Subject: Tender for flying manipulators, 100 a year

Dear design office,

We are a public hydropower utility. Our crews place and collect small data loggers in turbine halls and dry galleries, now from ladders and ropes. We want a quadrotor with a two-joint gripper arm to do this, and need 100 a year for our stations and partner utilities.

The loggers weigh up to 200 g and are up to 28 mm thick. The gripper must hold one for as long as the flight lasts, in any pose of the arm. With the aircraft level, it must tilt at least 65 degrees either way from straight down, in two upright planes square to each other. Pointing down, its tips must reach at least 180 mm below everything on the aircraft but the arm itself.

Our hatches limit the aircraft to 800 mm across, propellers included. It should weigh no more than 1.5 kg ready to fly, without a logger, and hover for 15 minutes with the gripper empty. Our stations already charge 11.1 V lithium polymer packs, so please keep to that voltage.

The halls are dry, at 5 to 35 °C, and have no satellite reception, so the aircraft must hold its height without it. It will never fly in rain. Our control group writes its own software and needs a computer on board with a wireless link. One person flies; a second works the arm.

Crews will damage rotor arms. They must be able to change one on site with hand tools, without opening the electronics. As this is a public tender, bidders will be compared on these figures, so tell us plainly where one is missed or still has to be tested.

Kind regards,
Procurement, Field Equipment

# The design

**What the logger asks of the aircraft**

The aircraft comes to an estimated 1.84 kg, so with a 0.2 kg logger it lifts 2.04 kg, or 20.0 N. A 10 x 4.7 inch propeller held to 6,670 rpm should give about 7.8 N, still to be tested. Four give 31.2 N, or 1.56 times the weight. That factor is the arm's worst flight load. For landing I take three times the empty weight on two feet, 27 N each.

**Four rotors inside 800 mm**

The rotors stand 223.5 mm from the centre. The blades span 701 mm and leave 62 mm between neighbouring tips. Six such rotors, 270 mm from the centre, would span 794 mm and leave the hatch no room for guards. Each motor, propeller and speed controller also adds 73 g, and mass is already the hardest target.

Bare blades can cut the crew, so each propeller turns inside a printed nylon hoop, 20 mm high and 7 mm off the tips. Over the hoops the aircraft measures 2 x (223.5 + 135.2) = 717 mm. Six fins join each hoop to a cup, which the motor's screws clamp on the rotor arm. By estimate, 10 N moves the hoop 3 mm inward or 5 mm upward, where it has 7 and 8 mm; knocks and vibration are to be tested. A guard weighs 44 g.

**The arm hangs under the centre**

Swung fully out and loaded, the arm pulls the aircraft over with 0.58 N m. The rotor on that side then works at 20.0/4 + 0.58/(2 x 0.2235) = 6.3 N, within its 7.8 N. Mounted 120 mm forward, arm and logger (0.47 kg) would add 0.55 N m and push that rotor to 7.5 N, with hardly any left for control.

Two parallel joints would place the gripper more freely in one plane but could not tilt it in the other. So joint 1's axis runs parallel to one pair of rotor arms, and joint 2's, 70 mm further down, parallel to the other pair. The gripper's axis follows after 85 mm and the fingertips after another 44 mm. An 8 mm adapter above the root bracket lowers the arm, so that joint 2 passes under the heels of the feet.

**Torque at the two joints**

Forearm and gripper weigh an estimated 0.118 kg, and the link between the joints, which carries both servos, 0.155 kg.

- Joint 2, forearm level: 9.81 x (0.118 x 0.0758 + 0.2 x 0.115) = 0.31 N m; 0.49 at full thrust.
- Joint 1, arm straight and swung out 82 degrees: 9.81 x (0.155 x 0.035 + 0.118 x 0.1458 + 0.2 x 0.185) x sin 82° = 0.58 N m; 0.90 at full thrust.

A hobby servo holds about a third of its stall torque for long. A common 0.4 N m servo gives 0.13 N m, which fails at both joints. A digital one of the same case size stalls at 2.1 N m and holds 0.7. Its current limit is set to 1.3 A at joint 1 (1.05 N m) and 0.75 A at joint 2 (0.55 N m). With the gripper's 0.55 A the three draw 2.6 A. Logic and sonar take up to 0.15 A more, which leaves 0.25 A of the 3 A supply.

**Brackets that carry a joint from both sides**

Each joint runs between the legs of a C bracket, with the servo's wheel on one side and a flanged 3 x 8 x 3 ball bearing on the other, so the servo's own bearing isn't left to carry the arm alone. The brackets are 1.2 mm aluminium 5052, cut by laser and bent. Joint 1's peak torque twists the root bracket's web: 1,050/(25.4 x 1.2²/3) = 86 MPa of shear, against a shear yield of about 110. Its four screws sit on 32 x 17 mm, near the legs, to keep the twisted length short. Across two of their holes only 20.8 mm of web is left, which could mean 105 MPa, so 1.5 mm sheet has to be worked out for this bracket before release.

The two servo brackets stand end to end, a quarter turn apart, on a milled aluminium block. Brass bushes in the servo lugs there let the screws clamp metal only.

**A gripper that draws both fingers at once**

A crank disc pulls two links, and these slide the fingers along grooves. The pads open to 32 mm. At the stroke's worst place a finger moves 10.9 mm per radian, so a small 0.4 N m servo's lasting 0.13 N m would give 0.13/(2 x 0.0109) = 6 N a finger before friction. At a pad friction of 0.7 the logger needs 0.2 x 9.81 x 1.56/(2 x 0.7) = 2.2 N. Groove friction takes much of the rest: with PTFE grease about 3.6 N would remain at the pads, but dry only about 2 N. As a logger could then fall on someone, the gripper has the joints' digital servo, limited to 0.4 N m: that leaves 2 x 0.4/0.13 = 6 N even dry, for 15 g more. The grooves are greased all the same. Going by joint 2's limit, it draws about 0.75 x 0.4/0.55 = 0.55 A, less than the small servo's 0.8 A.

**A frame of thin sandwich panels**

Rotor arms, deck, uprights and legs have 3 mm plywood cores between 0.5 mm skins. A rotor arm is 20 mm wide. Aluminium skins give it about 4.6 N m² of bending stiffness, and it bends less than 2 mm at full thrust. Skins of phenolic laminate would leave about 0.9 N m². Solid 4 mm aluminium would weigh more than twice as much. Skin stress at the neck is about 27 MPa. The deck, uprights and legs get phenolic skins; uprights and legs stand on edge and are loaded mostly in their own plane.

The flight board and computer sit in a tower above the deck. The battery lies below it, and the arm's board on the lowest plate. Panels join by slots and tenons, which locate them without fixtures.

**Changing a rotor arm in a gallery**

Each arm's slot is open toward the centre. With two M3 screws out and three motor plugs pulled, the arm draws off, together with its motor and propeller guard. When fitted, it presses a rubber pad on the upright's toe from 2 to 1.6 mm, which keeps the tower and its gyro from rattling. With all four arms drawn back 6 mm the tower lifts off for service.

**Making a hundred a year**

Wood and laminate plates are routed, which asks for corner reliefs of 1.1 mm radius where a tenon or shelf must seat; the rotor arms' aluminium skins are cut by laser. Housings, propeller guards, gripper body and fingers are printed in nylon powder, so bosses, ribs and grooves need no mould or draft. The guards are 270 mm across and need a large printer. Motors, propellers, servos, bearings, battery and computer are bought.

**Wires past moving joints**

The servo leads cross joint 1's axis in free loops, 51 to 55 mm from the middle, so their length hardly changes as it turns. At joint 2 the gripper's lead lies flat beside the C bracket, to pass under the foot. Motor leads run in clips under each rotor arm. A printed guard separates the live power board from the battery.

**Order of assembly**

Bond the panels; lay the power harness under the deck; stand the tower in it; screw a propeller guard and motor to each rotor arm; slide in and screw down the arms. Centre all three servos and set their limits before they enter the brackets and the gripper. Hang the arm on its plate, add legs and shelf, and glue the legs into the deck. Sensor pod, battery and propellers come last.

**Check against the brief**

- Width 800 mm: met, 717 mm over the propeller guards.
- Mass 1.5 kg: missed, at an estimated 1.84 kg, to which a larger pack and the propellers' grilles will add. The battery takes 430 g, the propeller guards 175 g and the three strong servos 174 g. A lighter pack would cost flight time, so I ask the utility: may the aircraft weigh about 2 kg, plus the grilles?
- Hover 15 minutes: missed, at about 13. Ideal power is 18.1 N x 6.0 m/s = 109 W; at 45% efficiency, with the electronics, about 257 W. The pack gives 11.1 x 6.2 x 0.8 = 55 Wh with a fifth in reserve. For 15 minutes it must grow to about 8 Ah. At the same weight per Ah that adds 125 g and asks for 282 W, or 70.5 of its 71 Wh, which leaves no margin, so the hover is to be tested with it. The rotors would then lift 31.2/21.2 = 1.47 times the loaded weight.
- 200 g in any pose: met by calculation in the hover, 0.58 of 0.7 N m and 0.31 of 0.55 N m. The gripper can press for the whole flight, as its 0.4 N m is also under the 0.7 that the servo holds for long. At full thrust the margins are thin, 0.90 of 1.05 N m and 0.49 of 0.55 N m; that and the grip on real loggers are to be tested. If joint 2 falls short, its limit can take part of the 0.25 A that the supply has left.
- Tilt 65 degrees: met. Joint 1 has 82 and 75 degrees, limited by the feet; joint 2 has 90 either way.
- Reach 180 mm: met, 217 mm below the feet.
- Thickness 28 mm: met, 32 mm.
- 11.1 V packs: met.
- Height without satellites: to be tested. A sonar and a barometer do it, but beyond 35 degrees to one side the gripper enters the sonar's beam and only the barometer is left. If that drifts too far, a second sonar must go on the opposite leg.
- Computer with wireless link, and separate control of the arm: met, with a gamepad receiver for the second person.
- Changing a rotor arm: met, two screws with their nuts and three plugs.
- Dry halls, 5 to 35 °C: no motor, servo or housing is sealed, which suits dry air; cooling at 35 °C is to be tested, above all at the motors, as the guards' cups keep the rotors' wind off them; if they overheat, the cups need windows.
- 100 a year: not shown yet. The made pieces need no moulds or press tools, but printing time for 400 propeller guards and the hours of assembly are still to be added up.

Weak spots that stay open: the arm's root hangs lower than the feet, so the aircraft must start from and land on a stand. Legs long enough to do without would stand in the arm's swing. A hard knock at the gripper can bend the second servo bracket, from an estimated 12 N; it needs thicker sheet or a stiffening flange. The propeller guards keep hands off the blades from the side, but not from above or below, so nobody may reach for the aircraft until its rotors stand still. That rule alone won't stop a hand.

**Open points**

Not yet in the model below:

- Larger pack: no release without it and the utility's answer on weight. Its make, size and place under the deck have to be worked out.
- Stand: to be designed, and I ask the utility whether its crews can carry one to each site.
- Grilles above and below the propellers: their weight and the thrust they cost have to be worked out before release, and the larger pack sized for them too.
- Brackets: the root bracket in 1.5 mm sheet, and the second servo bracket in thicker sheet or with a stiffening flange, have to be worked out before release.

design.py (build123d, millimetres) builds the pieces and their assembly, and ends with product, the parts list, where each made piece names the folder of its shop programs. Its other words: bodies: what moves as one, the first standing still; joins: how the copies of a body hold; joints: a tree, each at 0 in the pose drawn; loops: pins that close a linkage; cables: drawn only; order: each copy with the way it comes from, and how far; show: about six seconds of the product at work; yearly: how many are made in a year; spec: the ratings, loads, sizes and flows of such a product; drives: what moves each axis; tools: tool points with their payload; balances: it walks, flies, swims or balances. Part 1 of 3:

FILE: design.py
"""Quadrotor with a two-joint gripper arm, hovering level."""
import math

from build123d import *


# ---------------------------------------------------------------- airframe; heights count from the top of the rotor arms
ROTOR_R = 223.5
QUARTERS = (0, 90, 180, 270)
SKIN, CORE = 0.5, 3
PANEL = CORE + 2 * SKIN
# cores are sanded to thickness, and each panel is bonded between flat plates on stops of 4.1, glue lines included
SLOT_PLAY, PANEL_PLAY = 0.3, 0.35  # along a slot, and across it; epoxy fills it, and seals the cores' cut edges
JIG_HOLE = 1.5  # skins and core are bonded on two pins, in these holes or in their screw holes; the frame's joints hide them
RELIEF_R = 1.1  # in slot corners and over shoulders, for a cutter of 2
M2_HOLE, M25_HOLE, M3_HOLE = 2.3, 2.7, 3.3
WASHER_D, WASHER_T = 7, 0.5

ARM_W, ARM_ROOT_W, ARM_PAD_D = 20, 35, 39
ARM_START, ARM_ROOT_END, ARM_NECK = 43, 90, 104
ARM_ROOT_R, ARM_BLEND_R = 12, 22
ARM_SCREWS = [(76, -11.5), (76, 11.5)]
MOTOR_CROSS = (16, 19)  # four M3 in the foot of a 2212 motor
MOTOR_HOLES = [(MOTOR_CROSS[k % 2] / 2 * math.cos(math.radians(a + 45)), MOTOR_CROSS[k % 2] / 2 * math.sin(math.radians(a + 45))) for k, a in enumerate(QUARTERS)]
SHAFT_HOLE, LEAD_SLOT_X, LEAD_SLOT = 7, -10.5, (8.4, 3.4)  # under the motor
LEAD_SET_BACK = 0.8  # the metal skins stand back from that slot, so that the wires touch only the core

DECK_SIDE, DECK_LOBE_END, DECK_LOBE_R, DECK_BLEND_R = 126, 88, 4, 15
DECK_WINDOW = [(-18, 44), (18, 44), (26, 57), (-26, 57)]
DECK_HOLES = [(11, 33, 7), (26, 18, 6), (18, 26, 6), (11, 18, 5)]  # across, out, diameter; mirrored, on all four sides
DECK_CENTRE_HOLE = 10
DECK_TOP, DECK_UNDER = -PANEL, -2 * PANEL

SHELF_T, PLATE_T = 1.5, 2.5
TOP_SHELF_Z, MID_SHELF_Z, BATTERY_SHELF_Z, ARM_PLATE_Z = 80, 36.5, -47.5, -69.5  # undersides
SHOULDER = 1.5  # step in an upright or leg that a shelf lies on
UPRIGHT_IN, UPRIGHT_OUT, UPRIGHT_TOP, UPRIGHT_POINT = 47.5, 72, 104, 8.5
UPRIGHT_TENON = (51, 62)  # stands dry in the deck
UPRIGHT_NECK, TOE_NIP = 55, 0.4  # the rotor arm slides in over the tenon's toe, and its screws squeeze the toe's pad by so much
TOE_PAD, TOE_PAD_R = (5, CORE, 2), 59  # rubber of 50 Shore A; it keeps the tower and its gyro from rattling
TOE_TOP = DECK_TOP + TOE_NIP - TOE_PAD[2]
LEG_IN, LEG_OUT = 62, 82
LEG_TENON = (66, 80)
FOOT_END, FOOT_TOP, FOOT_UNDER, FOOT_HEEL = 122.5, -78.5, -89, 70
LOBE_W = 26
UPPER_WAIST, UPPER_LOBE, UPPER_BLEND = 38.5, 64, 42
LOWER_WAIST, LOWER_LOBE, LOWER_BLEND = 55, 75, 20
RISER_A = -49
RISER_SLOT_AT, RISER_SLOT = (-46.5, 22), (26, 11)  # in the battery shelf; the leads' plugs pass it
CLIP_AT = (125, 180)  # wire clips under each rotor arm
CLIP_L, CLIP_ROOM, CLIP_WALL, CLIP_FOOT = 6, (8.4, 3.4), 1.5, 3.2  # a motor's bullet plugs pass through, one by one

# ---------------------------------------------------------------- rotor drives; heights count from the motor's foot
MOTOR_D, MOTOR_H = 27.9, 25  # outrunner 2212, up to its seat
MOTOR_FOOT_D, MOTOR_FOOT_H = 25.6, 3.5  # as sold, a little slimmer than the bell
MOTOR_SEAT_D, MOTOR_SEAT_H = 12, 1  # the seat leaves a gap under the cone, where the cooling air gets out
STATOR_D, STATOR_Z, STATOR_H, STATOR_TEETH, MAGNETS = 22, 6.5, 12, 12, 14
MOTOR_SHAFT, MOTOR_BEARING, MOTOR_BEARING_Z = 4, (8, 3), (2, 17)
MOTOR_STUD_D, STUD_PITCH, MOTOR_STUD_H = 6, 1, 14  # M6, left-handed on the clockwise rotors, so that drag tightens every nut
DRIVER_D, DRIVER_H, DRIVER_LAND, DRIVER_NECK = 27, 10, 2, 10.5
DRIVER_BORE, DRIVER_RECESS_D, DRIVER_RECESS_H = 6.1, 8.1, 4
HUB_D, HUB_H, HUB_BORE, HUB_RECESS_D = 13.5, 8, 8, 10.3  # propeller as sold, for a shaft of 8
SLEEVE_D, SLEEVE_GAP, SLEEVE_KEY, SLEEVE_KEY_H = 7.97, 0.5, 5, 2.5  # the propeller's nut, and the air under its foot
SLEEVE_HEAD_D, SLEEVE_HEAD_H = 10, 1.5
SLEEVE_L = DRIVER_RECESS_H - SLEEVE_GAP + HUB_H
BLADE_EDGE = 0.4
# 10 x 4.7 inch blade: radius, trailing edge, leading edge, height of the trailing edge over the hub's middle, pitch angle, thickness
BLADE = [(4.6, -3, 3.6, -2, 24, 4.3), (10, -2.7, 6, -1.7, 27, 4), (19, -2.5, 11, -1.1, 27, 3.4), (30, -3.3, 16, -0.7, 25, 2.9),
         (47, -4.2, 20.5, -0.6, 21, 2.4), (66, -3.6, 23, -0.4, 16, 2.1), (85, -2, 23.5, 0, 12.5, 1.8), (103, 0.8, 22, 0.5, 10.5, 1.5),
         (117, 4.2, 18.5, 1, 9, 1.25), (126.3, 8, 13, 1.3, 8.5, 1)]
# the guard round each propeller; its heights count from the top of the rotor arm
HOOP_R, HOOP_Z, HOOP_H, HOOP_WALL, HOOP_RIM = 134, 28, 20, 1.2, 4.8  # the rim stiffens the hoop from inside, below the blades
HOOP_FOOT, HOOP_CUP, HOOP_FINS, HOOP_FIN_END = 2, (17, 22), 6, 6  # the foot lies under the motor; the cup leaves air round the bell

# ---------------------------------------------------------------- electronics; "a" runs across the battery, "b" along it to the rear
BOARD_T, WALL = 1.6, 1.5
PILOT_22, PILOT_29, TAPPING_HOLE = 1.7, 2.3, 2.5  # for self-tapping screws
POST_D = 5.5
SHORT_SPACER, STANDOFF, STANDOFF_STUD, STANDOFF_DEPTH = 3, 6, 6, 4.5
COVER_SIDE, COVER_H = 55, 19
FLIGHT_BOARD_SIDE, FLIGHT_HOLE_PITCH = 50, 42
FLIGHT_HOLE_R = FLIGHT_HOLE_PITCH / math.sqrt(2)
FLIGHT_PLUGS_Y, FLIGHT_PLUG_X = (-8, 8), 8  # places along the +y edge and on the +x edge
COVER_WINDOWS = (36, 20)  # up to the roof, so that a finger reaches each plug's latch
HOOD, HOOD_ROOM, HOOD_H = (63, 97), (59.4, 91.4), 12.5
TRAY, TRAY_H, TRAY_GAP = (61.4, 93.4), 10, 0.4
COMPUTER, COMPUTER_HOLES, HEAT_SINK = (58, 90), (51, 83), (27, 50, 8)
COMPUTER_PLUGS_B, COMPUTER_PLUG_A, COMPUTER_PLUG_H = (-11, 1), 8, 3.5  # USB and supply on the side, serial at the rear
TRAY_FLOOR_UNDER_SCREW = 5
VENT, VENT_PITCH, VENT_FROM_FAN = (2.5, 12), 6, 32
FAN_B, FAN_SIDE, FAN_T, FAN_PITCH, FAN_HOLE = 6, 30, 10, 24, 3.2  # standard fan 30 x 10, under the tray
FAN_BORE, FAN_HUB, FAN_STRUT, FAN_BLADES = 27.6, 16, 1.8, 7
FAN_SCREW_R, FAN_POST_H, FAN_LEAD_R = FAN_PITCH / math.sqrt(2), 7.5, 24
POWER_BOARD_FLATS, POWER_HOLE_R, POWER_PAD_R = 50, 13, 21.5
POWER_PADS_Y, BATTERY_PAD_B = (-3, 1.2, 5.4), 20.5  # plus, pulse and minus of a rotor; the wires are soldered flat on their pads
POWER_BRANCHES_B = (-6.8, -3.8, 3.2)  # computer, arm board, flight board
GUARD_FLATS, GUARD_ROOM, GUARD_RIB = 58, 4.4, 3.6  # between the power board and the battery
ESC, ESC_R, ESC_Y = (24, 13, 6.5), 44, 2.5
PHASE_SOCKETS = ((3.4, 1.9), (4.9, 4.5), (6.4, 1.9))  # for 2 mm bullet plugs: beside the leg, and under the deck
ARM_BOARD, ARM_BOARD_HOLES, ARM_BOARD_B = (56, 44), (49, 37), 20  # toward the rear, where a finger reaches the servo sockets
ARM_BOARD_SERVOS_A = (-15, -6, 3)  # joint 1, joint 2, gripper
SERVO_AMPS = (1.3, 0.75, 0.55)  # the current limits set in the three servos
ARM_BOARD_PLUGS_B = (-10, 0, 10)  # USB, supply, sonar
GAMEPAD, GAMEPAD_AT = (20, 14, 5), (40, -4)
GPS = (18, 18, 6)  # under the top shelf, whose laminate lets the sky through
BATTERY, BATTERY_FRONT, BATTERY_R = (52, 160, 27), -107, 2
STRAP_W, STRAP_T, STRAP_B, STRAP_SLOT = 16, 1.2, 30, (19, 3)
XT60, XT60_B, XT60_PINS, XT60_EARS, XT60_EAR_T = (16, 16, 8), 45, 7.2, (12.5, 40.3), 5
POD, POD_START, POD_TOP = (103, 26, 13), 110, -16.5  # length, height, depth without its lid
POD_SCREWS = [(4, 22), (17, 22), (99, 4), (99, 22)]  # along and up; the first two also take the bracket
POD_NOTCH = (4, 7)  # height and depth of the cables' way in
POD_BRACKET, POD_BRACKET_T = (LEG_IN + 2, POD_START + 21, 25), 4  # from, to, height
SONAR_AT, SONAR_PITCH, SONAR_CAN = 77, 20, 10

# ---------------------------------------------------------------- arm
L0, L1, L2 = 30, 70, 85
ADAPTER, ADAPTER_T = (48, 25), 8  # between the arm plate and the root bracket; it keeps joint 2 under the heels of the feet
ROOT_PITCH = (32, 17)  # the four root screws hold the bracket's web near its legs, so that joint 1 cannot twist it
ROOT_RING_W, ROOT_RING_T = 6, 3  # takes the four root screws
JOINT_2_ANGLE = 51  # from straight down toward +x
SERVO_L, SERVO_W, SERVO_UP, SERVO_DOWN, SERVO_OFFSET = 40.6, 19.8, 10, 26.6, 10.2  # standard servo; z = 0 under its lugs
LUG_L, LUG_T, LUG_PITCH, LUG_HOLE = 54.6, 2.5, (48, 10), 4.3
SERVO_COLLAR, SERVO_SHOULDER, SERVO_SPLINE_TOP, SERVO_LEAD_Z, GROMMET_L = 11, 11.3, 14.6, -23, 2.5
SPLINE_D, SPLINE_ROOT, SPLINE_TEETH, SPLINE_PLAY = 5.8, 5.3, 24, 0.06  # 24-tooth standard servo spline
WHEEL_D, WHEEL_TOP, WHEEL_T, WHEEL_SEAT = 22, 17, 3, 15.3
WHEEL_PILOT_D, HUB_PILOT_D, PILOT_H = 7.98, 7.8, 1  # centre a C bracket by its leg, and the tube on its web
SHEET, BEND_R = 1.2, 1.2
PATTERN_BORE, PATTERN_CIRCLE = 8, 16.7  # servo bracket hole pattern
PIVOT_SEAT, PIVOT_LEAD_IN = 8.03, 0.3  # the bearing slips into either leg of a C bracket up to its flange, with retaining compound
C_INSIDE, C_WIDTH = 50, 25.4
BRACKET_L, BRACKET_BACK, BRACKET_FOOT_Z, BRACKET_LIP_Z, BRACKET_END_Z = 58, 13, -30.9, 5.5, -27
BRACKET_FOOT_L, BRACKET_FOOT_REACH, BRACKET_TAB_START, BRACKET_TAB_REACH = 45, 12.5, 20.8, 10
BRACKET_RELIEF_W, BRACKET_RELIEF_Z, BRACKET_PATTERN_Z = 2.4, -3.2, -8.5
BRACKET_END_HOLE_X = L1 - 2 * SERVO_OFFSET - LUG_PITCH[0] / 2
BRACKET_END_HOLE_Z = BRACKET_PATTERN_Z - LUG_PITCH[1] / 2  # middle of the pair, at the pitch of the servo's lugs
CLINCH_HOLE = 4.2
PIVOT_W, PIVOT_FLANGE, PIVOT_PROUD = 3, (9.2, 0.6), 0.4  # flanged bearing 3 x 8 x 3 with a wide inner ring
SHIM_D, SHIM_T = 6, 0.5  # DIN 988; spreads the inner ring's load round the press nut's hole
SPLICE_L, SPLICE_T = 21, 8  # the block between the two servos, to which both brackets are screwed
SPLICE_Y = (SHEET - BRACKET_BACK, -BRACKET_END_HOLE_Z - SHEET)  # the first bracket's back, the second one's tab
SPLICE_HOLE_Z = L1 / 2 - SERVO_OFFSET - LUG_PITCH[0] / 2
SPLICE_TAPPED, TAP_RUN_OUT = (6, 4.6, 5.6), 1
LUG_BUSH_D, LUG_BUSH_BORE = 4.25, 3.1  # in the four lug holes at the splice: its screws, at 0.5 N m, clamp metal and no plastic
NUT_BAR = (6, 16, 4)  # under the other two lugs
TUBE_D, TUBE_WALL, TUBE_L, TUBE_SCREW = 12.7, 0.9, 38.1, 5
TUBE_HUB_D, TUBE_HUB_T, TUBE_HUB_SPIGOT_D, SPIGOT_L = 22, 2.5, 10.7, 10
GRIP_HALF, GRIP_BACK, GRIP_FRONT, GRIP_TOP, GRIP_AXIS_Z = 33, -12, 13.5, 15.5, 9  # in the gripper servo's frame; +y toward the fingertips
GRIP_PLAY, GRIP_SPIGOT_D = 0.3, 10.6
# each finger runs in two grooves, in PTFE grease; the top one lies behind the link's pin, so that the pull straightens the finger
# at the servo's limit of 0.4 N m the pads press with 11 N at a friction of 0.15, and with 6 N at 0.4, dry; 0.2 kg asks 1.4 N
GRIP_TOP_GROOVE, GRIP_FRONT_GROOVE, GRIP_GROOVE_DEEP = (-8.8, -6.2), (10.8, 13.4), (2.4, 1.9)
RIB_PLAY, RIB_IN = 0.15, 16.4  # on either flank; the ribs run from here to the body's end
GRIP_EYE_W, GRIP_EYE_T, GRIP_EYE_Z = 6, 2.4, (-3, 21)
PAD_T, OPENING = 3, 32
FINGER_IN = OPENING / 2 + PAD_T
FINGER_OUT, FINGER_KNEE, FINGER_TIP, FINGER_TIP_W, FINGER_Z = 31, 23, 44, 3.2, (-1, 18.9)
FINGER_PIN_X, FINGER_PIN_HOLE, FINGER_BOSSES = 25.5, 2.7, (23, 32)
PAD = (28, 19)
CRANK_R, CRANK_OPEN = 9.5, 24
ROTOR_D, ROTOR_T, ROTOR_HUB_D, ROTOR_RECESS_D, ROTOR_SEAT, ROTOR_SPLINE_H = 25, 2.5, 9.6, 6.5, 19.3, 3.8
LINK_T, LINK_W, LINK_BOW = 2, 5.4, 4.2
PIN_D, PIN_L, PIN_TIGHT, PIN_LOOSE = 2.5, 5, 2.45, 2.55  # ISO 2338 dowel; the pressed and the running hole of all four pins
PIN_HEAD_D, PIN_HEAD_H, PIN_END_PLAY = 4, 0.8, 0.1  # the crank pin's head keeps its link up under the rotor
LINK_Z = FINGER_Z[1] + 0.4
ROTOR_Z = LINK_Z + LINK_T + PIN_END_PLAY
CRANK_PIN_L = LINK_T + ROTOR_T + 2 * PIN_END_PLAY
CRANK_PIN = Vector(CRANK_R, 0).rotate(Axis.Z, -CRANK_OPEN)
LINK_L = (Vector(FINGER_PIN_X, 0) - CRANK_PIN).length
PIN_SHUT = FINGER_PIN_X - OPENING / 2
GRIP_TURN = math.degrees(math.acos((CRANK_R**2 + PIN_SHUT**2 - LINK_L**2) / (2 * CRANK_R * PIN_SHUT))) - CRANK_OPEN
HOVER = (ADAPTER_T - ARM_PLATE_Z + L0 + L1 + (L2 + FINGER_TIP) * math.cos(math.radians(JOINT_2_ANGLE))
         + (FINGER_IN + FINGER_TIP_W) * math.sin(math.radians(JOINT_2_ANGLE)))

UP = (Align.CENTER, Align.CENTER, Align.MIN)
DOWN = (Align.CENTER, Align.CENTER, Align.MAX)


# ================================================================ outlines of the routed plates
def corners(sketch, points):
    """The vertices of a sketch that lie nearest the points."""
    return [sketch.vertices().sort_by_distance((x, y, 0))[0] for x, y in points]


def mortise(start, end):
    """A slot along x for a sandwich panel, with a relief in each corner."""
    length, width, inset = end - start + SLOT_PLAY, PANEL + PANEL_PLAY, 1.3 * RELIEF_R
    with BuildSketch() as slot:
        with Locations(((start + end) / 2, 0)):
            Rectangle(length, width)
            with GridLocations(length - inset, width - inset, 2, 2):
                Circle(RELIEF_R)
    return slot.sketch


def arm_outline(set_back=0):
    root, beam = ARM_ROOT_W / 2, ARM_W / 2
    side = [(ARM_START, root), (ARM_ROOT_END, root), (ARM_NECK, beam), (ROTOR_R, beam)]
    pad_start = ROTOR_R - math.sqrt(ARM_PAD_D**2 / 4 - beam**2)
    slot = mortise(0, UPRIGHT_NECK + RELIEF_R)  # open toward the centre: with its two screws out, the arm draws off
    with BuildSketch() as arm:
        Polygon(*[(x, -y) for x, y in side], *side[::-1], align=None)
        with Locations((ROTOR_R, 0)):
            Circle(ARM_PAD_D / 2)
        fillet(corners(arm, [(ARM_START, root), (ARM_START, -root)]), ARM_ROOT_R)
        fillet(corners(arm, [(x, s * y) for x, y in (*side[1:3], (pad_start, beam)) for s in (1, -1)]), ARM_BLEND_R)
        add(slot, mode=Mode.SUBTRACT)
        with Locations(*ARM_SCREWS, *[(ROTOR_R + x, y) for x, y in MOTOR_HOLES]):
            Circle(M3_HOLE / 2, mode=Mode.SUBTRACT)
        with Locations((ROTOR_R, 0)):
            Circle(SHAFT_HOLE / 2, mode=Mode.SUBTRACT)
        with Locations((ROTOR_R + LEAD_SLOT_X, 0)):
            SlotOverall(*[size + 2 * set_back for size in LEAD_SLOT], rotation=90, mode=Mode.SUBTRACT)
    return arm.sketch


def deck_outline():
    slots = [mortise(*UPRIGHT_TENON), mortise(*LEG_TENON)]
    with BuildSketch() as side:
        Polygon(*DECK_WINDOW, align=None)
        fillet(side.vertices(), 2)
        for a, b, d in [*DECK_HOLES, (*XT60_EARS, M25_HOLE)]:
            with Locations((a, b), (-a, b)):
                Circle(d / 2)
        with Locations((0, POWER_HOLE_R)):
            Circle(M25_HOLE / 2)
    with BuildSketch() as deck:
        Rectangle(DECK_SIDE, DECK_SIDE, rotation=45)
        Rectangle(2 * DECK_LOBE_END, 2 * DECK_LOBE_END, mode=Mode.INTERSECT)
        for turn in (0, 90):
            RectangleRounded(2 * DECK_LOBE_END, ARM_ROOT_W, DECK_LOBE_R, rotation=turn)
        fillet([v for v in deck.vertices() if max(abs(v.X), abs(v.Y)) < DECK_LOBE_END - 2 * DECK_LOBE_R], DECK_BLEND_R)
        Circle(DECK_CENTRE_HOLE / 2, mode=Mode.SUBTRACT)
        with PolarLocations(0, 4, 45):
            add(side.sketch, mode=Mode.SUBTRACT)
        with PolarLocations(0, 4):
            add(slots, mode=Mode.SUBTRACT)
            with Locations(*ARM_SCREWS):
                Circle(M3_HOLE / 2, mode=Mode.SUBTRACT)
    return deck.sketch


def upright_outline():
    low, mid, high = (UPRIGHT_IN + k * SHOULDER for k in range(3))
    eave = UPRIGHT_TOP - UPRIGHT_POINT
    point = [(UPRIGHT_OUT, eave), (UPRIGHT_OUT - UPRIGHT_POINT, UPRIGHT_TOP), (high + UPRIGHT_POINT, UPRIGHT_TOP), (high, eave)]
    (heel, toe), notch_top = UPRIGHT_TENON, TOE_NIP + PANEL_PLAY
    notch = [(UPRIGHT_NECK, TOE_TOP), (UPRIGHT_NECK, notch_top)]
    with BuildSketch() as upright:
        Polygon((low, DECK_TOP), (heel, DECK_TOP), (heel, DECK_UNDER), (toe, DECK_UNDER), (toe, TOE_TOP), *notch, (UPRIGHT_OUT, notch_top),
                *point, (high, TOP_SHELF_Z), (mid, TOP_SHELF_Z), (mid, MID_SHELF_Z), (low, MID_SHELF_Z), align=None)
        fillet(corners(upright, point), 3)
        fillet(corners(upright, notch), RELIEF_R)
        chamfer(corners(upright, [(heel, DECK_UNDER), (toe, DECK_UNDER)]), 0.8)
        with Locations((heel, DECK_TOP - RELIEF_R), (mid, MID_SHELF_Z + RELIEF_R), (high, TOP_SHELF_Z + RELIEF_R)):
            Circle(RELIEF_R, mode=Mode.SUBTRACT)
        with Locations(*[((high + UPRIGHT_OUT) / 2, z + SHELF_T / 2) for z in (MID_SHELF_Z, TOP_SHELF_Z)]):
            Circle(JIG_HOLE / 2, mode=Mode.SUBTRACT)
    return upright.sketch


def leg_outline():
    high, mid, low = (LEG_IN - k * SHOULDER for k in range(3))
    toe = [(FOOT_END, FOOT_UNDER), (FOOT_END, FOOT_TOP), (LEG_OUT, FOOT_TOP)]
    with BuildSketch() as leg:
        Polygon((high, DECK_UNDER), (high, BATTERY_SHELF_Z), (mid, BATTERY_SHELF_Z), (mid, ARM_PLATE_Z), (low, ARM_PLATE_Z), (low, FOOT_TOP), (FOOT_HEEL, FOOT_UNDER),
                *toe, (LEG_OUT, DECK_UNDER), (LEG_TENON[1], DECK_UNDER), (LEG_TENON[1], DECK_TOP), (LEG_TENON[0], DECK_TOP), (LEG_TENON[0], DECK_UNDER), align=None)
        fillet(corners(leg, [*toe, (low, FOOT_TOP), (FOOT_HEEL, FOOT_UNDER)]), 3)
        chamfer(corners(leg, [(x, DECK_TOP) for x in LEG_TENON]), 0.8)
        with Locations(*[(x, DECK_UNDER + RELIEF_R) for x in LEG_TENON], (high, BATTERY_SHELF_Z + RELIEF_R), (mid, ARM_PLATE_Z + RELIEF_R)):
            Circle(RELIEF_R, mode=Mode.SUBTRACT)
        with Locations(*[(sum(LEG_TENON) / 2, z) for z in (DECK_UNDER + PANEL / 2, ARM_PLATE_Z + PLATE_T / 2)]):
            Circle(JIG_HOLE / 2, mode=Mode.SUBTRACT)
    return leg.sketch


def shelf_outline(waist, lobe, blend, slot_from, slot_to):
    """A waisted square along a and b, with a slotted lobe at each corner."""
    slot = mortise(slot_from, slot_to)
    with BuildSketch() as shelf:
        Rectangle(2 * waist, 2 * waist)
        for turn in (45, -45):
            SlotCenterToCenter(2 * lobe, LOBE_W, rotation=turn)
        fillet([v for v in shelf.vertices() if abs(max(abs(v.X), abs(v.Y)) - waist) < 0.01], blend)
        with PolarLocations(0, 4, 45):
            add(slot, mode=Mode.SUBTRACT)
    return shelf.sketch


def plate(outline, thickness):
    with BuildPart() as piece:
        extrude(outline, thickness, dir=(0, 0, 1))
    return piece.part


def make_arm_core():
    return plate(arm_outline(), CORE)


def make_arm_skin():
    return plate(arm_outline(LEAD_SET_BACK), SKIN)


def make_deck_core():
    return plate(deck_outline(), CORE)


def make_deck_skin():
    return plate(deck_outline(), SKIN)


def make_upright_core():
    return plate(upright_outline(), CORE)


def make_upright_skin():
    return plate(upright_outline(), SKIN)


def make_toe_pad():
    with BuildPart() as pad:
        with BuildSketch():
            RectangleRounded(*TOE_PAD[:2], 0.5)
        extrude(amount=TOE_PAD[2])
    return pad.part


def make_leg_core():
    return plate(leg_outline(), CORE)


def make_leg_skin():
    return plate(leg_outline(), SKIN)


def make_top_shelf():
    return plate(shelf_outline(UPPER_WAIST, UPPER_LOBE, UPPER_BLEND, UPRIGHT_IN + 2 * SHOULDER, UPRIGHT_OUT), SHELF_T)


def make_middle_shelf():
    outline = shelf_outline(UPPER_WAIST, UPPER_LOBE, UPPER_BLEND, UPRIGHT_IN + SHOULDER, UPRIGHT_OUT)
    with BuildPart() as shelf:
        extrude(outline, SHELF_T)
        with PolarLocations(FLIGHT_HOLE_R, 4):
            Hole(TAPPING_HOLE / 2)
    return shelf.part


def make_battery_shelf():
    outline = shelf_outline(LOWER_WAIST, LOWER_LOBE, LOWER_BLEND, LEG_IN, LEG_OUT)
    with BuildPart() as shelf:
        extrude(outline, SHELF_T)
        with BuildSketch():
            with GridLocations(BATTERY[0] + STRAP_T + 1, 2 * STRAP_B, 2, 2):
                SlotOverall(*STRAP_SLOT, rotation=90)
            with Locations(RISER_SLOT_AT):
                SlotOverall(*RISER_SLOT, rotation=90)
        extrude(amount=SHELF_T, mode=Mode.SUBTRACT)
    return shelf.part


def make_arm_plate():
    outline = shelf_outline(LOWER_WAIST, LOWER_LOBE, LOWER_BLEND, LEG_IN - SHOULDER, LEG_OUT)
    with BuildPart() as base:
        extrude(outline, PLATE_T)
        with Locations(Rot(0, 0, 45)):
            with GridLocations(*ROOT_PITCH, 2, 2):
                Hole(M2_HOLE / 2)
        with Locations((0, ARM_BOARD_B)):
            with GridLocations(*ARM_BOARD_HOLES, 2, 2):
                Hole(M25_HOLE / 2)
    return base.part


def make_arm_adapter():
    with BuildPart() as adapter:
        with BuildSketch():
            RectangleRounded(*ADAPTER, 4)
            with GridLocations(*ROOT_PITCH, 2, 2):
                Circle(M2_HOLE / 2, mode=Mode.SUBTRACT)
        extrude(amount=ADAPTER_T)
    return adapter.part


def make_root_ring():
    """Four M2 threads in one piece, so that no nut has to be held."""
    with BuildPart() as ring:
        with BuildSketch():
            RectangleRounded(*[pitch + ROOT_RING_W for pitch in ROOT_PITCH], ROOT_RING_W / 2)
            RectangleRounded(*[pitch - ROOT_RING_W for pitch in ROOT_PITCH], ROOT_RING_W / 2, mode=Mode.SUBTRACT)
        extrude(amount=ROOT_RING_T)
        with GridLocations(*ROOT_PITCH, 2, 2):
            Hole(1)
    return ring.part


def make_wire_clip():
    """A saddle that is glued over three wires."""
    with BuildPart() as clip:
        Box(CLIP_L, CLIP_ROOM[0] + 2 * CLIP_WALL, CLIP_ROOM[1] + CLIP_WALL, align=UP)
        fillet(clip.edges().filter_by(Axis.X).group_by(Axis.Z)[-1], CLIP_WALL)
        Box(CLIP_L, CLIP_ROOM[0] + 2 * (CLIP_WALL + CLIP_FOOT), CLIP_WALL, align=UP)
        Box(CLIP_L, *CLIP_ROOM, align=UP, mode=Mode.SUBTRACT)
    return clip.part


# ================================================================ rotor drives
def make_motor_base():
    with BuildPart() as base:
        Cylinder(MOTOR_FOOT_D / 2, MOTOR_FOOT_H, align=UP)
        Cylinder(MOTOR_BEARING[0] / 2 + 0.8, MOTOR_BEARING_Z[1] + MOTOR_BEARING[1], align=UP)
        Hole(MOTOR_BEARING[0] / 2 - 0.6)
        Cylinder(MOTOR_BEARING[0] / 2, MOTOR_BEARING_Z[0] + MOTOR_BEARING[1], align=UP, mode=Mode.SUBTRACT)
        with Locations((0, 0, MOTOR_BEARING_Z[1])):
            Cylinder(MOTOR_BEARING[0] / 2, MOTOR_BEARING[1], align=UP, mode=Mode.SUBTRACT)
        with Locations(*MOTOR_HOLES):
            Cylinder(1.5, MOTOR_FOOT_H, align=UP, mode=Mode.SUBTRACT)
        with BuildSketch():  # windows for the leads and for cooling air
            with PolarLocations(-LEAD_SLOT_X, 4):
                SlotOverall(*LEAD_SLOT, rotation=90)
        extrude(amount=MOTOR_FOOT_H, mode=Mode.SUBTRACT)
    return base.part


def make_motor_stator():
    bore = MOTOR_BEARING[0] / 2 + 0.8
    with BuildPart() as stator:
        with Locations((0, 0, STATOR_Z + STATOR_H / 2)):
            Cylinder(STATOR_D / 2, STATOR_H)
            Cylinder(STATOR_D / 2 - 1, STATOR_H + 3)  # the coils' ends
            Cylinder(bore, 2 * STATOR_H, mode=Mode.SUBTRACT)
            with PolarLocations(STATOR_D / 2 - 2, STATOR_TEETH):
                Box(5, 0.9, 2 * STATOR_H, mode=Mode.SUBTRACT)
    return stator.part


def make_motor_bearing():
    with BuildPart() as bearing:
        Cylinder(MOTOR_BEARING[0] / 2, MOTOR_BEARING[1], align=UP)
        Hole(MOTOR_SHAFT / 2 + 0.02)
    return bearing.part


def make_motor_bell():
    rim, top, clip = MOTOR_FOOT_H + 0.5, MOTOR_H - MOTOR_SEAT_H, MOTOR_BEARING_Z[0] - 0.1
    roof, collar = top - 1.5, MOTOR_BEARING_Z[1] + MOTOR_BEARING[1] + 0.1
    with BuildPart() as bell:
        with Locations((0, 0, rim)):
            Cylinder(MOTOR_D / 2, top - rim, align=UP)
            Cylinder(MOTOR_D / 2 - 1, roof - rim, align=UP, mode=Mode.SUBTRACT)
        with BuildSketch(Plane.XY.offset(roof)):  # air windows between six spokes
            with PolarLocations((MOTOR_SEAT_D + STATOR_D) / 4, 6):
                RectangleRounded(4.4, 4.8, 0.9)
        extrude(amount=top - roof, mode=Mode.SUBTRACT)
        with Locations((0, 0, STATOR_Z)):
            with PolarLocations(STATOR_D / 2 + 1.15, MAGNETS):
                Box(1.7, 4, STATOR_H, align=UP)
        with Locations((0, 0, clip)):
            Cylinder(MOTOR_SHAFT / 2, MOTOR_H - clip, align=UP)
            Cylinder(MOTOR_SHAFT / 2 + 1, 0.6, align=DOWN)  # retaining clip
        with Locations((0, 0, top)):
            Cylinder(MOTOR_SEAT_D / 2, MOTOR_SEAT_H, align=UP)
        with Locations((0, 0, collar)):
            Cylinder(MOTOR_STUD_D / 2, MOTOR_H + MOTOR_STUD_H - collar, align=UP)
        chamfer(bell.edges().group_by(Axis.Z)[-1], 0.6)
    return bell.part


def make_propeller_driver():
    floor = DRIVER_H - DRIVER_RECESS_H
    with BuildPart() as driver:
        with BuildSketch(Plane.XZ):
            Polygon((DRIVER_BORE / 2, 0), (DRIVER_D / 2, 0), (DRIVER_D / 2, DRIVER_LAND), (DRIVER_NECK / 2, DRIVER_H),
                    (DRIVER_RECESS_D / 2, DRIVER_H), (DRIVER_RECESS_D / 2, floor), (DRIVER_BORE / 2, floor), align=None)
        revolve(axis=Axis.Z)
    return driver.part


def make_propeller_nut():
    """Its sleeve centres the propeller; at 0.6 N m its head clamps hub and driver on the motor's seat with 500 N, which carry 0.4 N m, and drag tightens it."""
    with BuildPart() as sleeve:
        Cylinder(SLEEVE_D / 2, SLEEVE_L, align=UP)
        chamfer(sleeve.edges().group_by(Axis.Z)[0], 0.3)
        with Locations((0, 0, SLEEVE_L)):
            Cylinder(SLEEVE_HEAD_D / 2, SLEEVE_HEAD_H, align=DOWN)
        Cylinder(MOTOR_STUD_D / 2, SLEEVE_L - SLEEVE_KEY_H, align=UP, mode=Mode.SUBTRACT)
        with BuildSketch(Plane.XY.offset(SLEEVE_L)):
            RegularPolygon(SLEEVE_KEY / 2, 6, major_radius=False)
        extrude(amount=-SLEEVE_KEY_H, mode=Mode.SUBTRACT)
    return sleeve.part


def blade_section(radius, trailing, leading, height, angle, thickness, hand):
    """A flat-bottomed aerofoil in the plane x = radius; hand 1 turns anticlockwise from above."""
    chord, slope = leading - trailing, math.tan(math.radians(angle))
    stations = [(0, 0), (0.25, 0.5), (0.5, 0.88), (0.7, 1), (0.88, 0.8), (0.97, 0.32)]  # from the trailing edge: share of the chord, share of the thickness

    def point(s, rise):
        return Vector(radius, hand * (trailing + s * chord), HUB_H / 2 + height + s * chord * slope + rise)

    back = [point(s, BLADE_EDGE / 2 + 0.85 * t * (thickness - BLADE_EDGE)) for s, t in stations]
    face = [point(s, -BLADE_EDGE / 2 - 0.15 * t * (thickness - BLADE_EDGE)) for s, t in stations]
    back, face = back + [point(1, BLADE_EDGE / 2)], face + [point(1, -BLADE_EDGE / 2)]
    shares = [s for s, _ in stations] + [1]
    return Face(Wire([Edge.make_spline(back, parameters=shares), Edge.make_line(back[-1], face[-1]), Edge.make_spline(face, parameters=shares), Edge.make_line(face[0], back[0])]))


def propeller(hand):
    with BuildPart() as blade:
        loft([blade_section(*row, hand) for row in BLADE])
    with BuildPart() as prop:
        Cylinder(HUB_D / 2, HUB_H, align=UP)
        fillet(prop.edges().group_by(Axis.Z)[-1], 0.5)
        with PolarLocations(0, 2):
            add(blade.part)
        with Locations((0, 0, HUB_H)):
            CounterBoreHole(HUB_BORE / 2, HUB_RECESS_D / 2, SLEEVE_HEAD_H)
    return prop.part


def make_propeller_ccw():
    return propeller(1)


def make_propeller_cw():
    return propeller(-1)


def make_propeller_guard():
    """A hoop round the blades, on fins that stand out from a cup; the motor's screws clamp the cup on the rotor arm."""
    inside, top = HOOP_CUP
    root, tip = inside + WALL / 2, HOOP_R + HOOP_WALL / 2
    with BuildPart() as fin:
        with BuildSketch(Plane.XZ):
            Polygon((root, 1), (tip, HOOP_Z + 1), (tip, HOOP_Z + 1 + HOOP_FIN_END), (root, top - 1), align=None)
        extrude(amount=WALL / 2, both=True)
    with BuildPart() as guard:
        Cylinder(inside + WALL, top, align=UP)
        with Locations((0, 0, HOOP_FOOT)):
            Cylinder(inside, top, align=UP, mode=Mode.SUBTRACT)
        with PolarLocations(0, HOOP_FINS):
            add(fin.part)
        for bore, height in ((HOOP_R, HOOP_H), (HOOP_R - HOOP_RIM, HOOP_WALL)):
            with BuildSketch(Plane.XY.offset(HOOP_Z)):
                Circle(HOOP_R + HOOP_WALL)
                Circle(bore, mode=Mode.SUBTRACT)
            extrude(amount=height)
        with BuildSketch():  # the same holes as in the rotor arm
            with Locations(*MOTOR_HOLES):
                Circle(M3_HOLE / 2)
            Circle(SHAFT_HOLE / 2)
            with Locations((LEAD_SLOT_X, 0)):
                SlotOverall(*LEAD_SLOT, rotation=90)
        extrude(amount=HOOP_FOOT, mode=Mode.SUBTRACT)
    return guard.part


# ================================================================ housings and boards
def make_autopilot_cover():
    """Open below; its posts press the flight board onto the spacers."""
    seat = SHORT_SPACER + BOARD_T
    with BuildPart() as cover:
        with BuildSketch(Plane.XY.offset(TRAY_GAP)):
            RectangleRounded(COVER_SIDE, COVER_SIDE, 0.8)
        extrude(amount=COVER_H - TRAY_GAP)
        Box(COVER_SIDE - 2 * WALL, COVER_SIDE - 2 * WALL, COVER_H - WALL, align=UP, mode=Mode.SUBTRACT)
        with Locations((0, 0, seat)):
            with GridLocations(FLIGHT_HOLE_PITCH, FLIGHT_HOLE_PITCH, 2, 2):
                Cylinder(POST_D / 2, COVER_H - WALL - seat, align=UP)
                Cylinder(PILOT_22 / 2, 9, align=UP, mode=Mode.SUBTRACT)
        with Locations((0, COVER_SIDE / 2)):  # windows for the plugs
            Box(COVER_WINDOWS[0], 4 * WALL, COVER_H - WALL, align=UP, mode=Mode.SUBTRACT)
        with Locations((COVER_SIDE / 2, FLIGHT_PLUG_X)):
            Box(4 * WALL, COVER_WINDOWS[1], COVER_H - WALL, align=UP, mode=Mode.SUBTRACT)
    return cover.part


def make_computer_hood():
    """Open below, with z = 0 at its rim; it hangs from the middle shelf on two of the autopilot's screws."""
    with BuildPart() as hood:
        with BuildSketch():
            RectangleRounded(*HOOD, 0.8)
        extrude(amount=HOOD_H)
        Box(*HOOD_ROOM, HOOD_H - WALL, align=UP, mode=Mode.SUBTRACT)
        with Locations((0, 0, BOARD_T)):
            with GridLocations(*COMPUTER_HOLES, 2, 2):
                Cylinder(POST_D / 2, HOOD_H - WALL - BOARD_T, align=UP)
                Cylinder(PILOT_22 / 2, 9, align=UP, mode=Mode.SUBTRACT)
        with Locations((0, 0, HOOD_H)):
            with GridLocations(0, 2 * FLIGHT_HOLE_R, 1, 2):  # a screw between two ribs
                Hole(TAPPING_HOLE / 2, WALL)
                with GridLocations(0, 8, 1, 2):
                    Box(HOOD_ROOM[0], WALL, 3 * WALL, align=DOWN)
            with PolarLocations(HOOD[0] / 2, 2):  # room for the heads of the other two
                Box(9, 6, 2.4, align=DOWN, mode=Mode.SUBTRACT)
        with Locations((-HOOD[0] / 2, sum(COMPUTER_PLUGS_B) / 2)):  # notches for the plugs
            Box(4 * WALL, 26, 8, align=UP, mode=Mode.SUBTRACT)
        with Locations((COMPUTER_PLUG_A, HOOD[1] / 2)):
            Box(10, 6 * WALL, 8, align=UP, mode=Mode.SUBTRACT)
        with Locations((-10, HOOD[1] / 2, 3)):  # vents for the board's upper side
            with GridLocations(VENT_PITCH, 0, 4, 1):
                Box(VENT[0], 6 * WALL, 7, align=UP, mode=Mode.SUBTRACT)
    return hood.part


def make_computer_tray():
    """Open above, with z = 0 under its floor."""
    with BuildPart() as tray:
        with BuildSketch():
            RectangleRounded(*TRAY, 0.8)
        extrude(amount=TRAY_H - TRAY_GAP)
        with Locations((0, 0, WALL)):
            Box(TRAY[0] - 2 * WALL, TRAY[1] - 2 * WALL, TRAY_H, align=UP, mode=Mode.SUBTRACT)
        with GridLocations(*COMPUTER_HOLES, 2, 2):
            Cylinder(4, TRAY_H, align=UP)
            Hole(TAPPING_HOLE / 2)
            Cylinder(2.6, TRAY_H - TRAY_FLOOR_UNDER_SCREW, align=UP, mode=Mode.SUBTRACT)
        with Locations((0, FAN_B)):
            with GridLocations(2 * FAN_SCREW_R, 0, 2, 1):
                Cylinder(3, FAN_POST_H, align=UP)
                Hole(PILOT_29 / 2)
        with BuildSketch():  # the fan blows up into the heat sink, and the air leaves beyond both ends of its fins: 35 K over the air
            with Locations((0, FAN_B)):
                Circle(FAN_BORE / 2)
                with GridLocations(VENT_PITCH, 2 * VENT_FROM_FAN, 7, 2):
                    SlotOverall(VENT[1], VENT[0], rotation=90)
                with PolarLocations(FAN_LEAD_R, 1, 45):  # for the fan's lead and plug
                    SlotOverall(9, 5)
        extrude(amount=WALL, mode=Mode.SUBTRACT)
    return tray.part


def make_computer():
    with BuildPart() as computer:
        with BuildSketch():
            RectangleRounded(*COMPUTER, 2)
            with GridLocations(*COMPUTER_HOLES, 2, 2):
                Circle(M25_HOLE / 2, mode=Mode.SUBTRACT)
        extrude(amount=BOARD_T)
        with Locations((0, FAN_B)):  # heat sink
            Box(*HEAT_SINK[:2], 2.5, align=DOWN)
            with GridLocations(3.7, 0, 8, 1):
                Box(0.8, *HEAT_SINK[1:], align=DOWN)
            with PolarLocations(FAN_LEAD_R + 1, 1, 45):  # socket for the fan
                Box(4, 5, 2, align=DOWN)
        with Locations(*[(4 - COMPUTER[0] / 2, b, BOARD_T) for b in COMPUTER_PLUGS_B], (COMPUTER_PLUG_A, COMPUTER[1] / 2 - 4, BOARD_T)):  # sockets
            Box(8, 8, 4, align=UP)
        with Locations((0, -10, BOARD_T)):  # wireless card
            Box(30, 27, 4, align=UP)
        with Locations((0, 16, BOARD_T)):  # memory card
            Box(15, 15, 2, align=UP)
    return computer.part


def make_fan_frame():
    """The air leaves past the struts, at z = 0."""
    with BuildPart() as fan:
        with BuildSketch():
            RectangleRounded(FAN_SIDE, FAN_SIDE, 2.5)
            Circle(FAN_BORE / 2, mode=Mode.SUBTRACT)
            with GridLocations(FAN_PITCH, FAN_PITCH, 2, 2):
                Circle(FAN_HOLE / 2, mode=Mode.SUBTRACT)
        extrude(amount=FAN_T)
        Cylinder(FAN_HUB / 2, FAN_STRUT, align=UP)
        with PolarLocations(FAN_SIDE / 4, 3):
            Box(FAN_BORE / 2, 3.4, FAN_STRUT, align=UP)
    return fan.part


def make_fan_wheel():
    low, high = FAN_STRUT + 0.4, FAN_T - 0.5
    with BuildPart() as wheel:
        with Locations((0, 0, (low + high) / 2)):
            with PolarLocations(FAN_BORE / 2 - 3.5, FAN_BLADES):
                Box(7, 8, 0.8, rotation=(45, 0, 0))
            Cylinder(FAN_BORE / 2 - 0.5, high - low, mode=Mode.INTERSECT)
            Cylinder(FAN_HUB / 2, high - low)
    return wheel.part


def make_flight_board():
    with BuildPart() as board:
        with BuildSketch():
            RectangleRounded(FLIGHT_BOARD_SIDE, FLIGHT_BOARD_SIDE, 2)
            with GridLocations(FLIGHT_HOLE_PITCH, FLIGHT_HOLE_PITCH, 2, 2):
                Circle(M25_HOLE / 2, mode=Mode.SUBTRACT)
        extrude(amount=BOARD_T)
    return board.part


def rotor_pads(turn):
    """Where one rotor's three wires lie on the power board, which hangs with its parts downward."""
    places = [Vector(POWER_PAD_R, y).rotate(Axis.Z, turn + 45) for y in POWER_PADS_Y]
    return [(-p.X, p.Y) for p in places]


def make_power_board():
    with BuildPart() as board:
        with BuildSketch():
            RegularPolygon(POWER_BOARD_FLATS / 2, 8, major_radius=False, rotation=22.5)
            with PolarLocations(POWER_HOLE_R, 4):
                Circle(M25_HOLE / 2, mode=Mode.SUBTRACT)
        extrude(amount=BOARD_T)
    return board.part


def make_power_guard():
    """A smooth floor between the battery and all that is live; its posts hold the power board on the deck and bury the screws' tips."""
    tongue = XT60_B - XT60[1] / 2 - SLOT_PLAY
    with BuildPart() as guard:
        with BuildSketch():
            RegularPolygon(GUARD_FLATS / 2, 8, major_radius=False, rotation=22.5)
            Rectangle(XT60[0], tongue, align=(Align.CENTER, Align.MIN))
        extrude(amount=WALL)
        chamfer(guard.edges().group_by(Axis.Z)[0], 0.6)
        with Locations((0, tongue, WALL)):  # a rib parts the battery's two wires, and props the tongue on the deck
            Box(WALL, tongue - POWER_HOLE_R, GUARD_RIB, align=(Align.CENTER, Align.MAX, Align.MIN))
            Box(WALL, tongue - POWER_BOARD_FLATS / 2 - 1, GUARD_ROOM + BOARD_T, align=(Align.CENTER, Align.MAX, Align.MIN))
        with PolarLocations(POWER_HOLE_R, 4):
            Cylinder(POST_D / 2, WALL + GUARD_ROOM, align=UP)
            with Locations((0, 0, WALL)):
                Cylinder(PILOT_22 / 2, GUARD_ROOM, align=UP, mode=Mode.SUBTRACT)
    return guard.part


def make_arm_board():
    with BuildPart() as board:
        with BuildSketch():
            RectangleRounded(*ARM_BOARD, 2)
            with GridLocations(*ARM_BOARD_HOLES, 2, 2):
                Circle(M25_HOLE / 2, mode=Mode.SUBTRACT)
        extrude(amount=BOARD_T)
    return board.part


def block(length, width, height, radius):
    """A bought unit in shrink sleeve or a plain case."""
    with BuildPart() as unit:
        Box(length, width, height, align=UP)
        fillet(unit.edges().filter_by(Axis.X), radius)
    return unit.part


def make_speed_controller():
    sleeve = block(*ESC, 1)
    with BuildPart() as unit:
        add(sleeve)
        with Locations(Plane.YZ.offset(ESC[0] / 2)):
            with Locations(*[(ESC_Y - y, z) for y, z in PHASE_SOCKETS]):
                Hole(1, 7)
    return unit.part


def make_gamepad_receiver():
    return block(*GAMEPAD, 1)


def make_telemetry_radio():
    return block(26, 12, 4, 0.5)


def make_flight_receiver():
    return block(22, 9, 4, 0.5)


def make_satellite_receiver():
    return block(*GPS, 0.5)


def make_battery():
    with BuildPart() as battery:
        Box(*BATTERY, align=(Align.CENTER, Align.MIN, Align.MIN))
        fillet(battery.edges().filter_by(Axis.Y), BATTERY_R)
    return battery.part


def make_battery_strap():
    """A loop round the battery and its shelf, with z = 0 under the shelf."""
    height = BATTERY[2] + SHELF_T
    with BuildPart() as strap:
        with BuildSketch(Plane.XZ):
            with Locations((0, height / 2)):
                RectangleRounded(BATTERY[0] + 2 * STRAP_T, height + 2 * STRAP_T, BATTERY_R + 0.5)
                RectangleRounded(BATTERY[0], height, 0.3, mode=Mode.SUBTRACT)
        extrude(amount=STRAP_W / 2, both=True)
    return strap.part


def make_battery_socket():
    """XT60 in a holder with two tapped ears, lying on z = 0, its mouth toward +y."""
    with BuildPart() as socket:
        Box(*XT60, align=UP)
        chamfer(socket.edges().filter_by(Axis.Y).group_by(Axis.X)[-1], 2)
        with BuildSketch():
            with Locations((0, XT60_EARS[1] - XT60_B)):
                SlotCenterToCenter(2 * XT60_EARS[0], 6)
                with GridLocations(2 * XT60_EARS[0], 0, 2, 1):
                    Circle(1.25, mode=Mode.SUBTRACT)
        extrude(amount=XT60_EAR_T)
        with Locations((-0.5, XT60[1] / 2, XT60[2] / 2)):
            Box(XT60[0] - 4, 14, XT60[2] - 2.4, mode=Mode.SUBTRACT)
    return socket.part


def make_battery_plug():
    with BuildPart() as plug:
        with Locations((0, XT60[1] / 2 + 6, 0)):
            Box(XT60[0], 12, XT60[2], align=UP)
        chamfer(plug.edges().filter_by(Axis.Y).group_by(Axis.X)[-1], 2)
        with Locations((-0.5, XT60[1] / 2, XT60[2] / 2)):
            Box(XT60[0] - 4, 13.6, XT60[2] - 2.4)
    return plug.part

def make_sonar_pod():
    """x along the pod, y up; z = 0 on its closed side, open toward +z."""
    length, height, depth = POD
    with BuildPart() as pod:
        Box(*POD, align=Align.MIN)
        fillet(pod.edges().filter_by(Axis.Z), 0.8)
        with Locations((WALL, WALL, WALL)):
            Box(length - 2 * WALL, height - 2 * WALL, depth, align=Align.MIN, mode=Mode.SUBTRACT)
        with Locations(*POD_SCREWS):
            Cylinder(POST_D / 2 + 0.25, depth, align=UP)
        with Locations(*[(x, y, depth) for x, y in POD_SCREWS]):
            Hole(PILOT_22 / 2, 9.5)
        with Locations(Plane.XZ):  # the sonar looks down through these
            with Locations(*[(SONAR_AT + s * SONAR_PITCH / 2, (depth + WALL) / 2) for s in (-1, 1)]):
                Cylinder(SONAR_CAN / 2 - 1, 4 * WALL, mode=Mode.SUBTRACT)
        with Locations((0, WALL + POD_NOTCH[0] / 2, depth)):
            Box(4 * WALL, *POD_NOTCH, align=DOWN, mode=Mode.SUBTRACT)
    return pod.part


def make_pod_lid():
    with BuildPart() as lid:
        with BuildSketch():
            RectangleRounded(*POD[:2], 0.8, align=Align.MIN)
            with Locations(*POD_SCREWS):
                Circle(TAPPING_HOLE / 2, mode=Mode.SUBTRACT)
        extrude(amount=SHELF_T)
    return lid.part


def make_pod_bracket():
    start, end, height = POD_BRACKET
    with BuildPart() as bracket:
        with BuildSketch():
            with Locations(((start + end) / 2 - POD_START, POD[1] / 2)):
                RectangleRounded(end - start, height, 2)
            with Locations(*POD_SCREWS[:2]):
                Circle(TAPPING_HOLE / 2, mode=Mode.SUBTRACT)
        extrude(amount=POD_BRACKET_T)
    return bracket.part


def make_sonar():
    with BuildPart() as sonar:
        with GridLocations(SONAR_PITCH, 0, 2, 1):
            Cylinder(SONAR_CAN / 2, 7, align=UP)
        with Locations((0, 0, 7)):
            Box(36, SONAR_CAN + 0.6, 3, align=UP)
    return sonar.part


# ================================================================ arm
def spline_points(play=0):
    step = 360 / SPLINE_TEETH / 2
    return [tuple(Vector(((SPLINE_ROOT if k % 2 else SPLINE_D) + play) / 2, 0).rotate(Axis.Z, k * step))[:2] for k in range(2 * SPLINE_TEETH)]


def make_servo_case():
    """Gear cover, middle and floor of a standard servo; the output stands on the z axis."""
    with BuildPart() as case:
        with BuildSketch(Plane.XY.offset(-SERVO_DOWN)):
            with Locations((-SERVO_OFFSET, 0)):
                RectangleRounded(SERVO_L, SERVO_W, 1)
        extrude(amount=SERVO_DOWN + SERVO_UP)
        for z in (-2.5, 3.5 - SERVO_DOWN):  # seams
            with BuildSketch(Plane.XY.offset(z)):
                with Locations((-SERVO_OFFSET, 0)):
                    Rectangle(SERVO_L + 1, SERVO_W + 1)
                    RectangleRounded(SERVO_L - 0.4, SERVO_W - 0.4, 0.8, mode=Mode.SUBTRACT)
            extrude(amount=0.25, mode=Mode.SUBTRACT)
        with BuildSketch():  # lugs, their holes open to the ends
            with Locations((-SERVO_OFFSET, 0)):
                RectangleRounded(LUG_L, SERVO_W, 1)
                with GridLocations(*LUG_PITCH, 2, 2):
                    Circle(LUG_HOLE / 2, mode=Mode.SUBTRACT)
                with GridLocations(LUG_L, LUG_PITCH[1], 2, 2):
                    Rectangle(5, 2.4, mode=Mode.SUBTRACT)
        extrude(amount=LUG_T)
        with BuildSketch(Plane.XY.offset(SERVO_UP)):  # bulge over the gears
            Circle(9)
            with Locations((-12, 0)):
                RectangleRounded(24, 15, 4)
        extrude(amount=SERVO_COLLAR - SERVO_UP)
        with Locations((0, 0, SERVO_COLLAR)):
            Hole(3.8, 5)
        with Locations((-SERVO_OFFSET, 0, -SERVO_DOWN)):  # heads of the four long screws
            with GridLocations(SERVO_L - 5, SERVO_W - 5, 2, 2):
                Cylinder(1.9, 1.5, align=UP, mode=Mode.SUBTRACT)
                with Locations((0, 0, 0.3)):
                    Cylinder(1.6, 1.2, align=UP)
        with Locations((SERVO_L / 2 - SERVO_OFFSET, 0, SERVO_LEAD_Z)):  # grommet
            Box(2 * GROMMET_L, 4.2, 3.4)
    return case.part


def make_servo_output():
    with BuildPart() as output:
        with Locations((0, 0, SERVO_COLLAR - 4.9)):
            Cylinder(3.75, SERVO_SHOULDER - SERVO_COLLAR + 4.9, align=UP)
        with BuildSketch(Plane.XY.offset(SERVO_SHOULDER)):
            Polygon(*spline_points(), align=None)
        extrude(amount=SERVO_SPLINE_TOP - SERVO_SHOULDER)
        with Locations((0, 0, SERVO_SPLINE_TOP)):
            Hole(1.5, 7)
    return output.part


def make_servo_wheel():
    with BuildPart() as wheel:
        with Locations((0, 0, WHEEL_TOP)):
            Cylinder(WHEEL_D / 2, WHEEL_T, align=DOWN)
            Cylinder(4.5, WHEEL_TOP - SERVO_SHOULDER, align=DOWN)
            Cylinder(WHEEL_PILOT_D / 2, PILOT_H, align=UP)
            with PolarLocations(PATTERN_CIRCLE / 2, 4):
                Hole(1)
        chamfer(wheel.edges().group_by(Axis.Z)[-1], PIVOT_LEAD_IN)
        with Locations((0, 0, WHEEL_TOP + PILOT_H)):
            CounterBoreHole(1.6, 3.1, WHEEL_TOP + PILOT_H - WHEEL_SEAT)
        with BuildSketch(Plane.XY.offset(SERVO_SHOULDER)):
            Polygon(*spline_points(SPLINE_PLAY), align=None)
        extrude(amount=SERVO_SPLINE_TOP - SERVO_SHOULDER, mode=Mode.SUBTRACT)
    return wheel.part


def hole_pattern(bore):
    with BuildSketch() as pattern:
        Circle(bore / 2)
        with PolarLocations(PATTERN_CIRCLE / 2, 4):
            Circle(M2_HOLE / 2)
    return pattern.sketch


def make_c_bracket():
    """The joint's axis is x; the outside of the web lies at z = L0."""
    leg_holes, web_holes, outside = hole_pattern(PIVOT_SEAT), hole_pattern(PATTERN_BORE), C_INSIDE + 2 * SHEET
    with BuildPart() as bracket:
        with BuildSketch(Plane.XZ):
            RectangleRounded(outside, 2 * L0, BEND_R + SHEET)
            RectangleRounded(C_INSIDE, 2 * (L0 - SHEET), BEND_R, mode=Mode.SUBTRACT)
        extrude(amount=C_WIDTH / 2, both=True)
        with BuildSketch(Plane.YZ):
            Circle(C_WIDTH / 2)
            Rectangle(C_WIDTH, L0, align=(Align.CENTER, Align.MIN))
            add(leg_holes, mode=Mode.SUBTRACT)
        extrude(amount=outside / 2, both=True, mode=Mode.INTERSECT)
        with BuildSketch(Plane.XY.offset(L0)):
            add(web_holes)
            with GridLocations(*ROOT_PITCH, 2, 2):
                Circle(M2_HOLE / 2)
        extrude(amount=-SHEET, mode=Mode.SUBTRACT)
        with Locations(Plane.YZ.offset(outside / 2), Plane.ZY.offset(outside / 2)):
            CounterSinkHole(PIVOT_SEAT / 2, PIVOT_SEAT / 2 + PIVOT_LEAD_IN, SHEET, 90)
    return bracket.part


def bracket_back_holes():
    """Place along the servo, height and diameter of each hole in the back of the servo bracket."""
    half = PATTERN_CIRCLE / 2
    holes = [(s * half, BRACKET_PATTERN_Z, PATTERN_BORE) for s in (-1, 1)]
    holes += [(k * PATTERN_CIRCLE, BRACKET_PATTERN_Z, M2_HOLE) for k in (-1, 0, 1)]
    holes += [(s * half, BRACKET_PATTERN_Z + t * half, M2_HOLE) for s in (-1, 1) for t in (-1, 1)]
    return holes + [(s * BRACKET_END_HOLE_X, BRACKET_END_HOLE_Z + t * LUG_PITCH[1] / 2, M3_HOLE) for s in (-1, 1) for t in (-1, 1)]


def make_servo_bracket():
    """Back, foot and two tabs; z = 0 on the tabs, where the servo's lugs lie."""
    back, outer = -BRACKET_BACK, BEND_R + SHEET
    with BuildPart() as bracket:
        with BuildSketch(Plane.YZ):  # the section through foot, back and tab
            with Locations((back, BRACKET_FOOT_Z)):
                RectangleRounded(40, -BRACKET_FOOT_Z, outer, align=Align.MIN)
            with Locations((back + SHEET, BRACKET_FOOT_Z + SHEET)):
                RectangleRounded(40, -BRACKET_FOOT_Z - 2 * SHEET, BEND_R, align=Align.MIN, mode=Mode.SUBTRACT)
            with Locations((BRACKET_FOOT_REACH, BRACKET_FOOT_Z), (BRACKET_TAB_REACH, -outer)):
                Rectangle(40, 40, align=Align.MIN, mode=Mode.SUBTRACT)
        extrude(amount=BRACKET_L / 2, both=True)
        with Locations((0, 0, BRACKET_RELIEF_Z)):  # between the tabs
            Box(2 * BRACKET_TAB_START, 40, 10, align=UP, mode=Mode.SUBTRACT)
        with Locations((0, back + SHEET / 2, BRACKET_RELIEF_Z)):  # the lip stays flat
            Box(2 * (BRACKET_TAB_START - BRACKET_RELIEF_W), SHEET, BRACKET_LIP_Z - BRACKET_RELIEF_Z, align=UP)
        with BuildSketch(Plane.XZ.offset(BRACKET_BACK)):  # round ends of the bend reliefs
            with Locations(*[(s * (BRACKET_TAB_START - BRACKET_RELIEF_W / 2), BRACKET_RELIEF_Z) for s in (-1, 1)]):
                Circle(BRACKET_RELIEF_W / 2)
        extrude(amount=-SHEET, mode=Mode.SUBTRACT)
        with Locations(*[(s * (BRACKET_FOOT_L / 2 + 5), 0, BRACKET_END_Z) for s in (-1, 1)]):  # beside the foot
            Box(10, 40, 10, align=DOWN, mode=Mode.SUBTRACT)
        with BuildSketch(Plane.XZ.offset(BRACKET_BACK)):
            for x, z, d in bracket_back_holes():
                with Locations((x, z)):
                    Circle(d / 2)
        extrude(amount=-SHEET, mode=Mode.SUBTRACT)
        with GridLocations(*LUG_PITCH, 2, 2):
            Hole(M3_HOLE / 2, SHEET)
        with Locations((0, 0, BRACKET_FOOT_Z + SHEET)):  # a pivot at either end serves either hand
            with GridLocations(2 * SERVO_OFFSET, 0, 2, 1):
                Hole(CLINCH_HOLE / 2, SHEET)
    return bracket.part


def splice_holes():
    """Mouth, outward direction and tapped depth of each M3 hole: for the first servo's far lug, the second one's upper lug, and the first bracket's back."""
    pair = (-LUG_PITCH[1] / 2, LUG_PITCH[1] / 2)
    return ([((0, y, SPLICE_HOLE_Z), (1, 0, 0), SPLICE_TAPPED[0]) for y in pair]
            + [((LUG_T + 2 * SHEET - BRACKET_BACK + x, SPLICE_Y[1], -SPLICE_HOLE_Z), (0, 1, 0), SPLICE_TAPPED[1]) for x in pair]
            + [((BRACKET_END_HOLE_Z + SHEET + x, SPLICE_Y[0], -SPLICE_HOLE_Z), (0, -1, 0), SPLICE_TAPPED[2]) for x in pair])
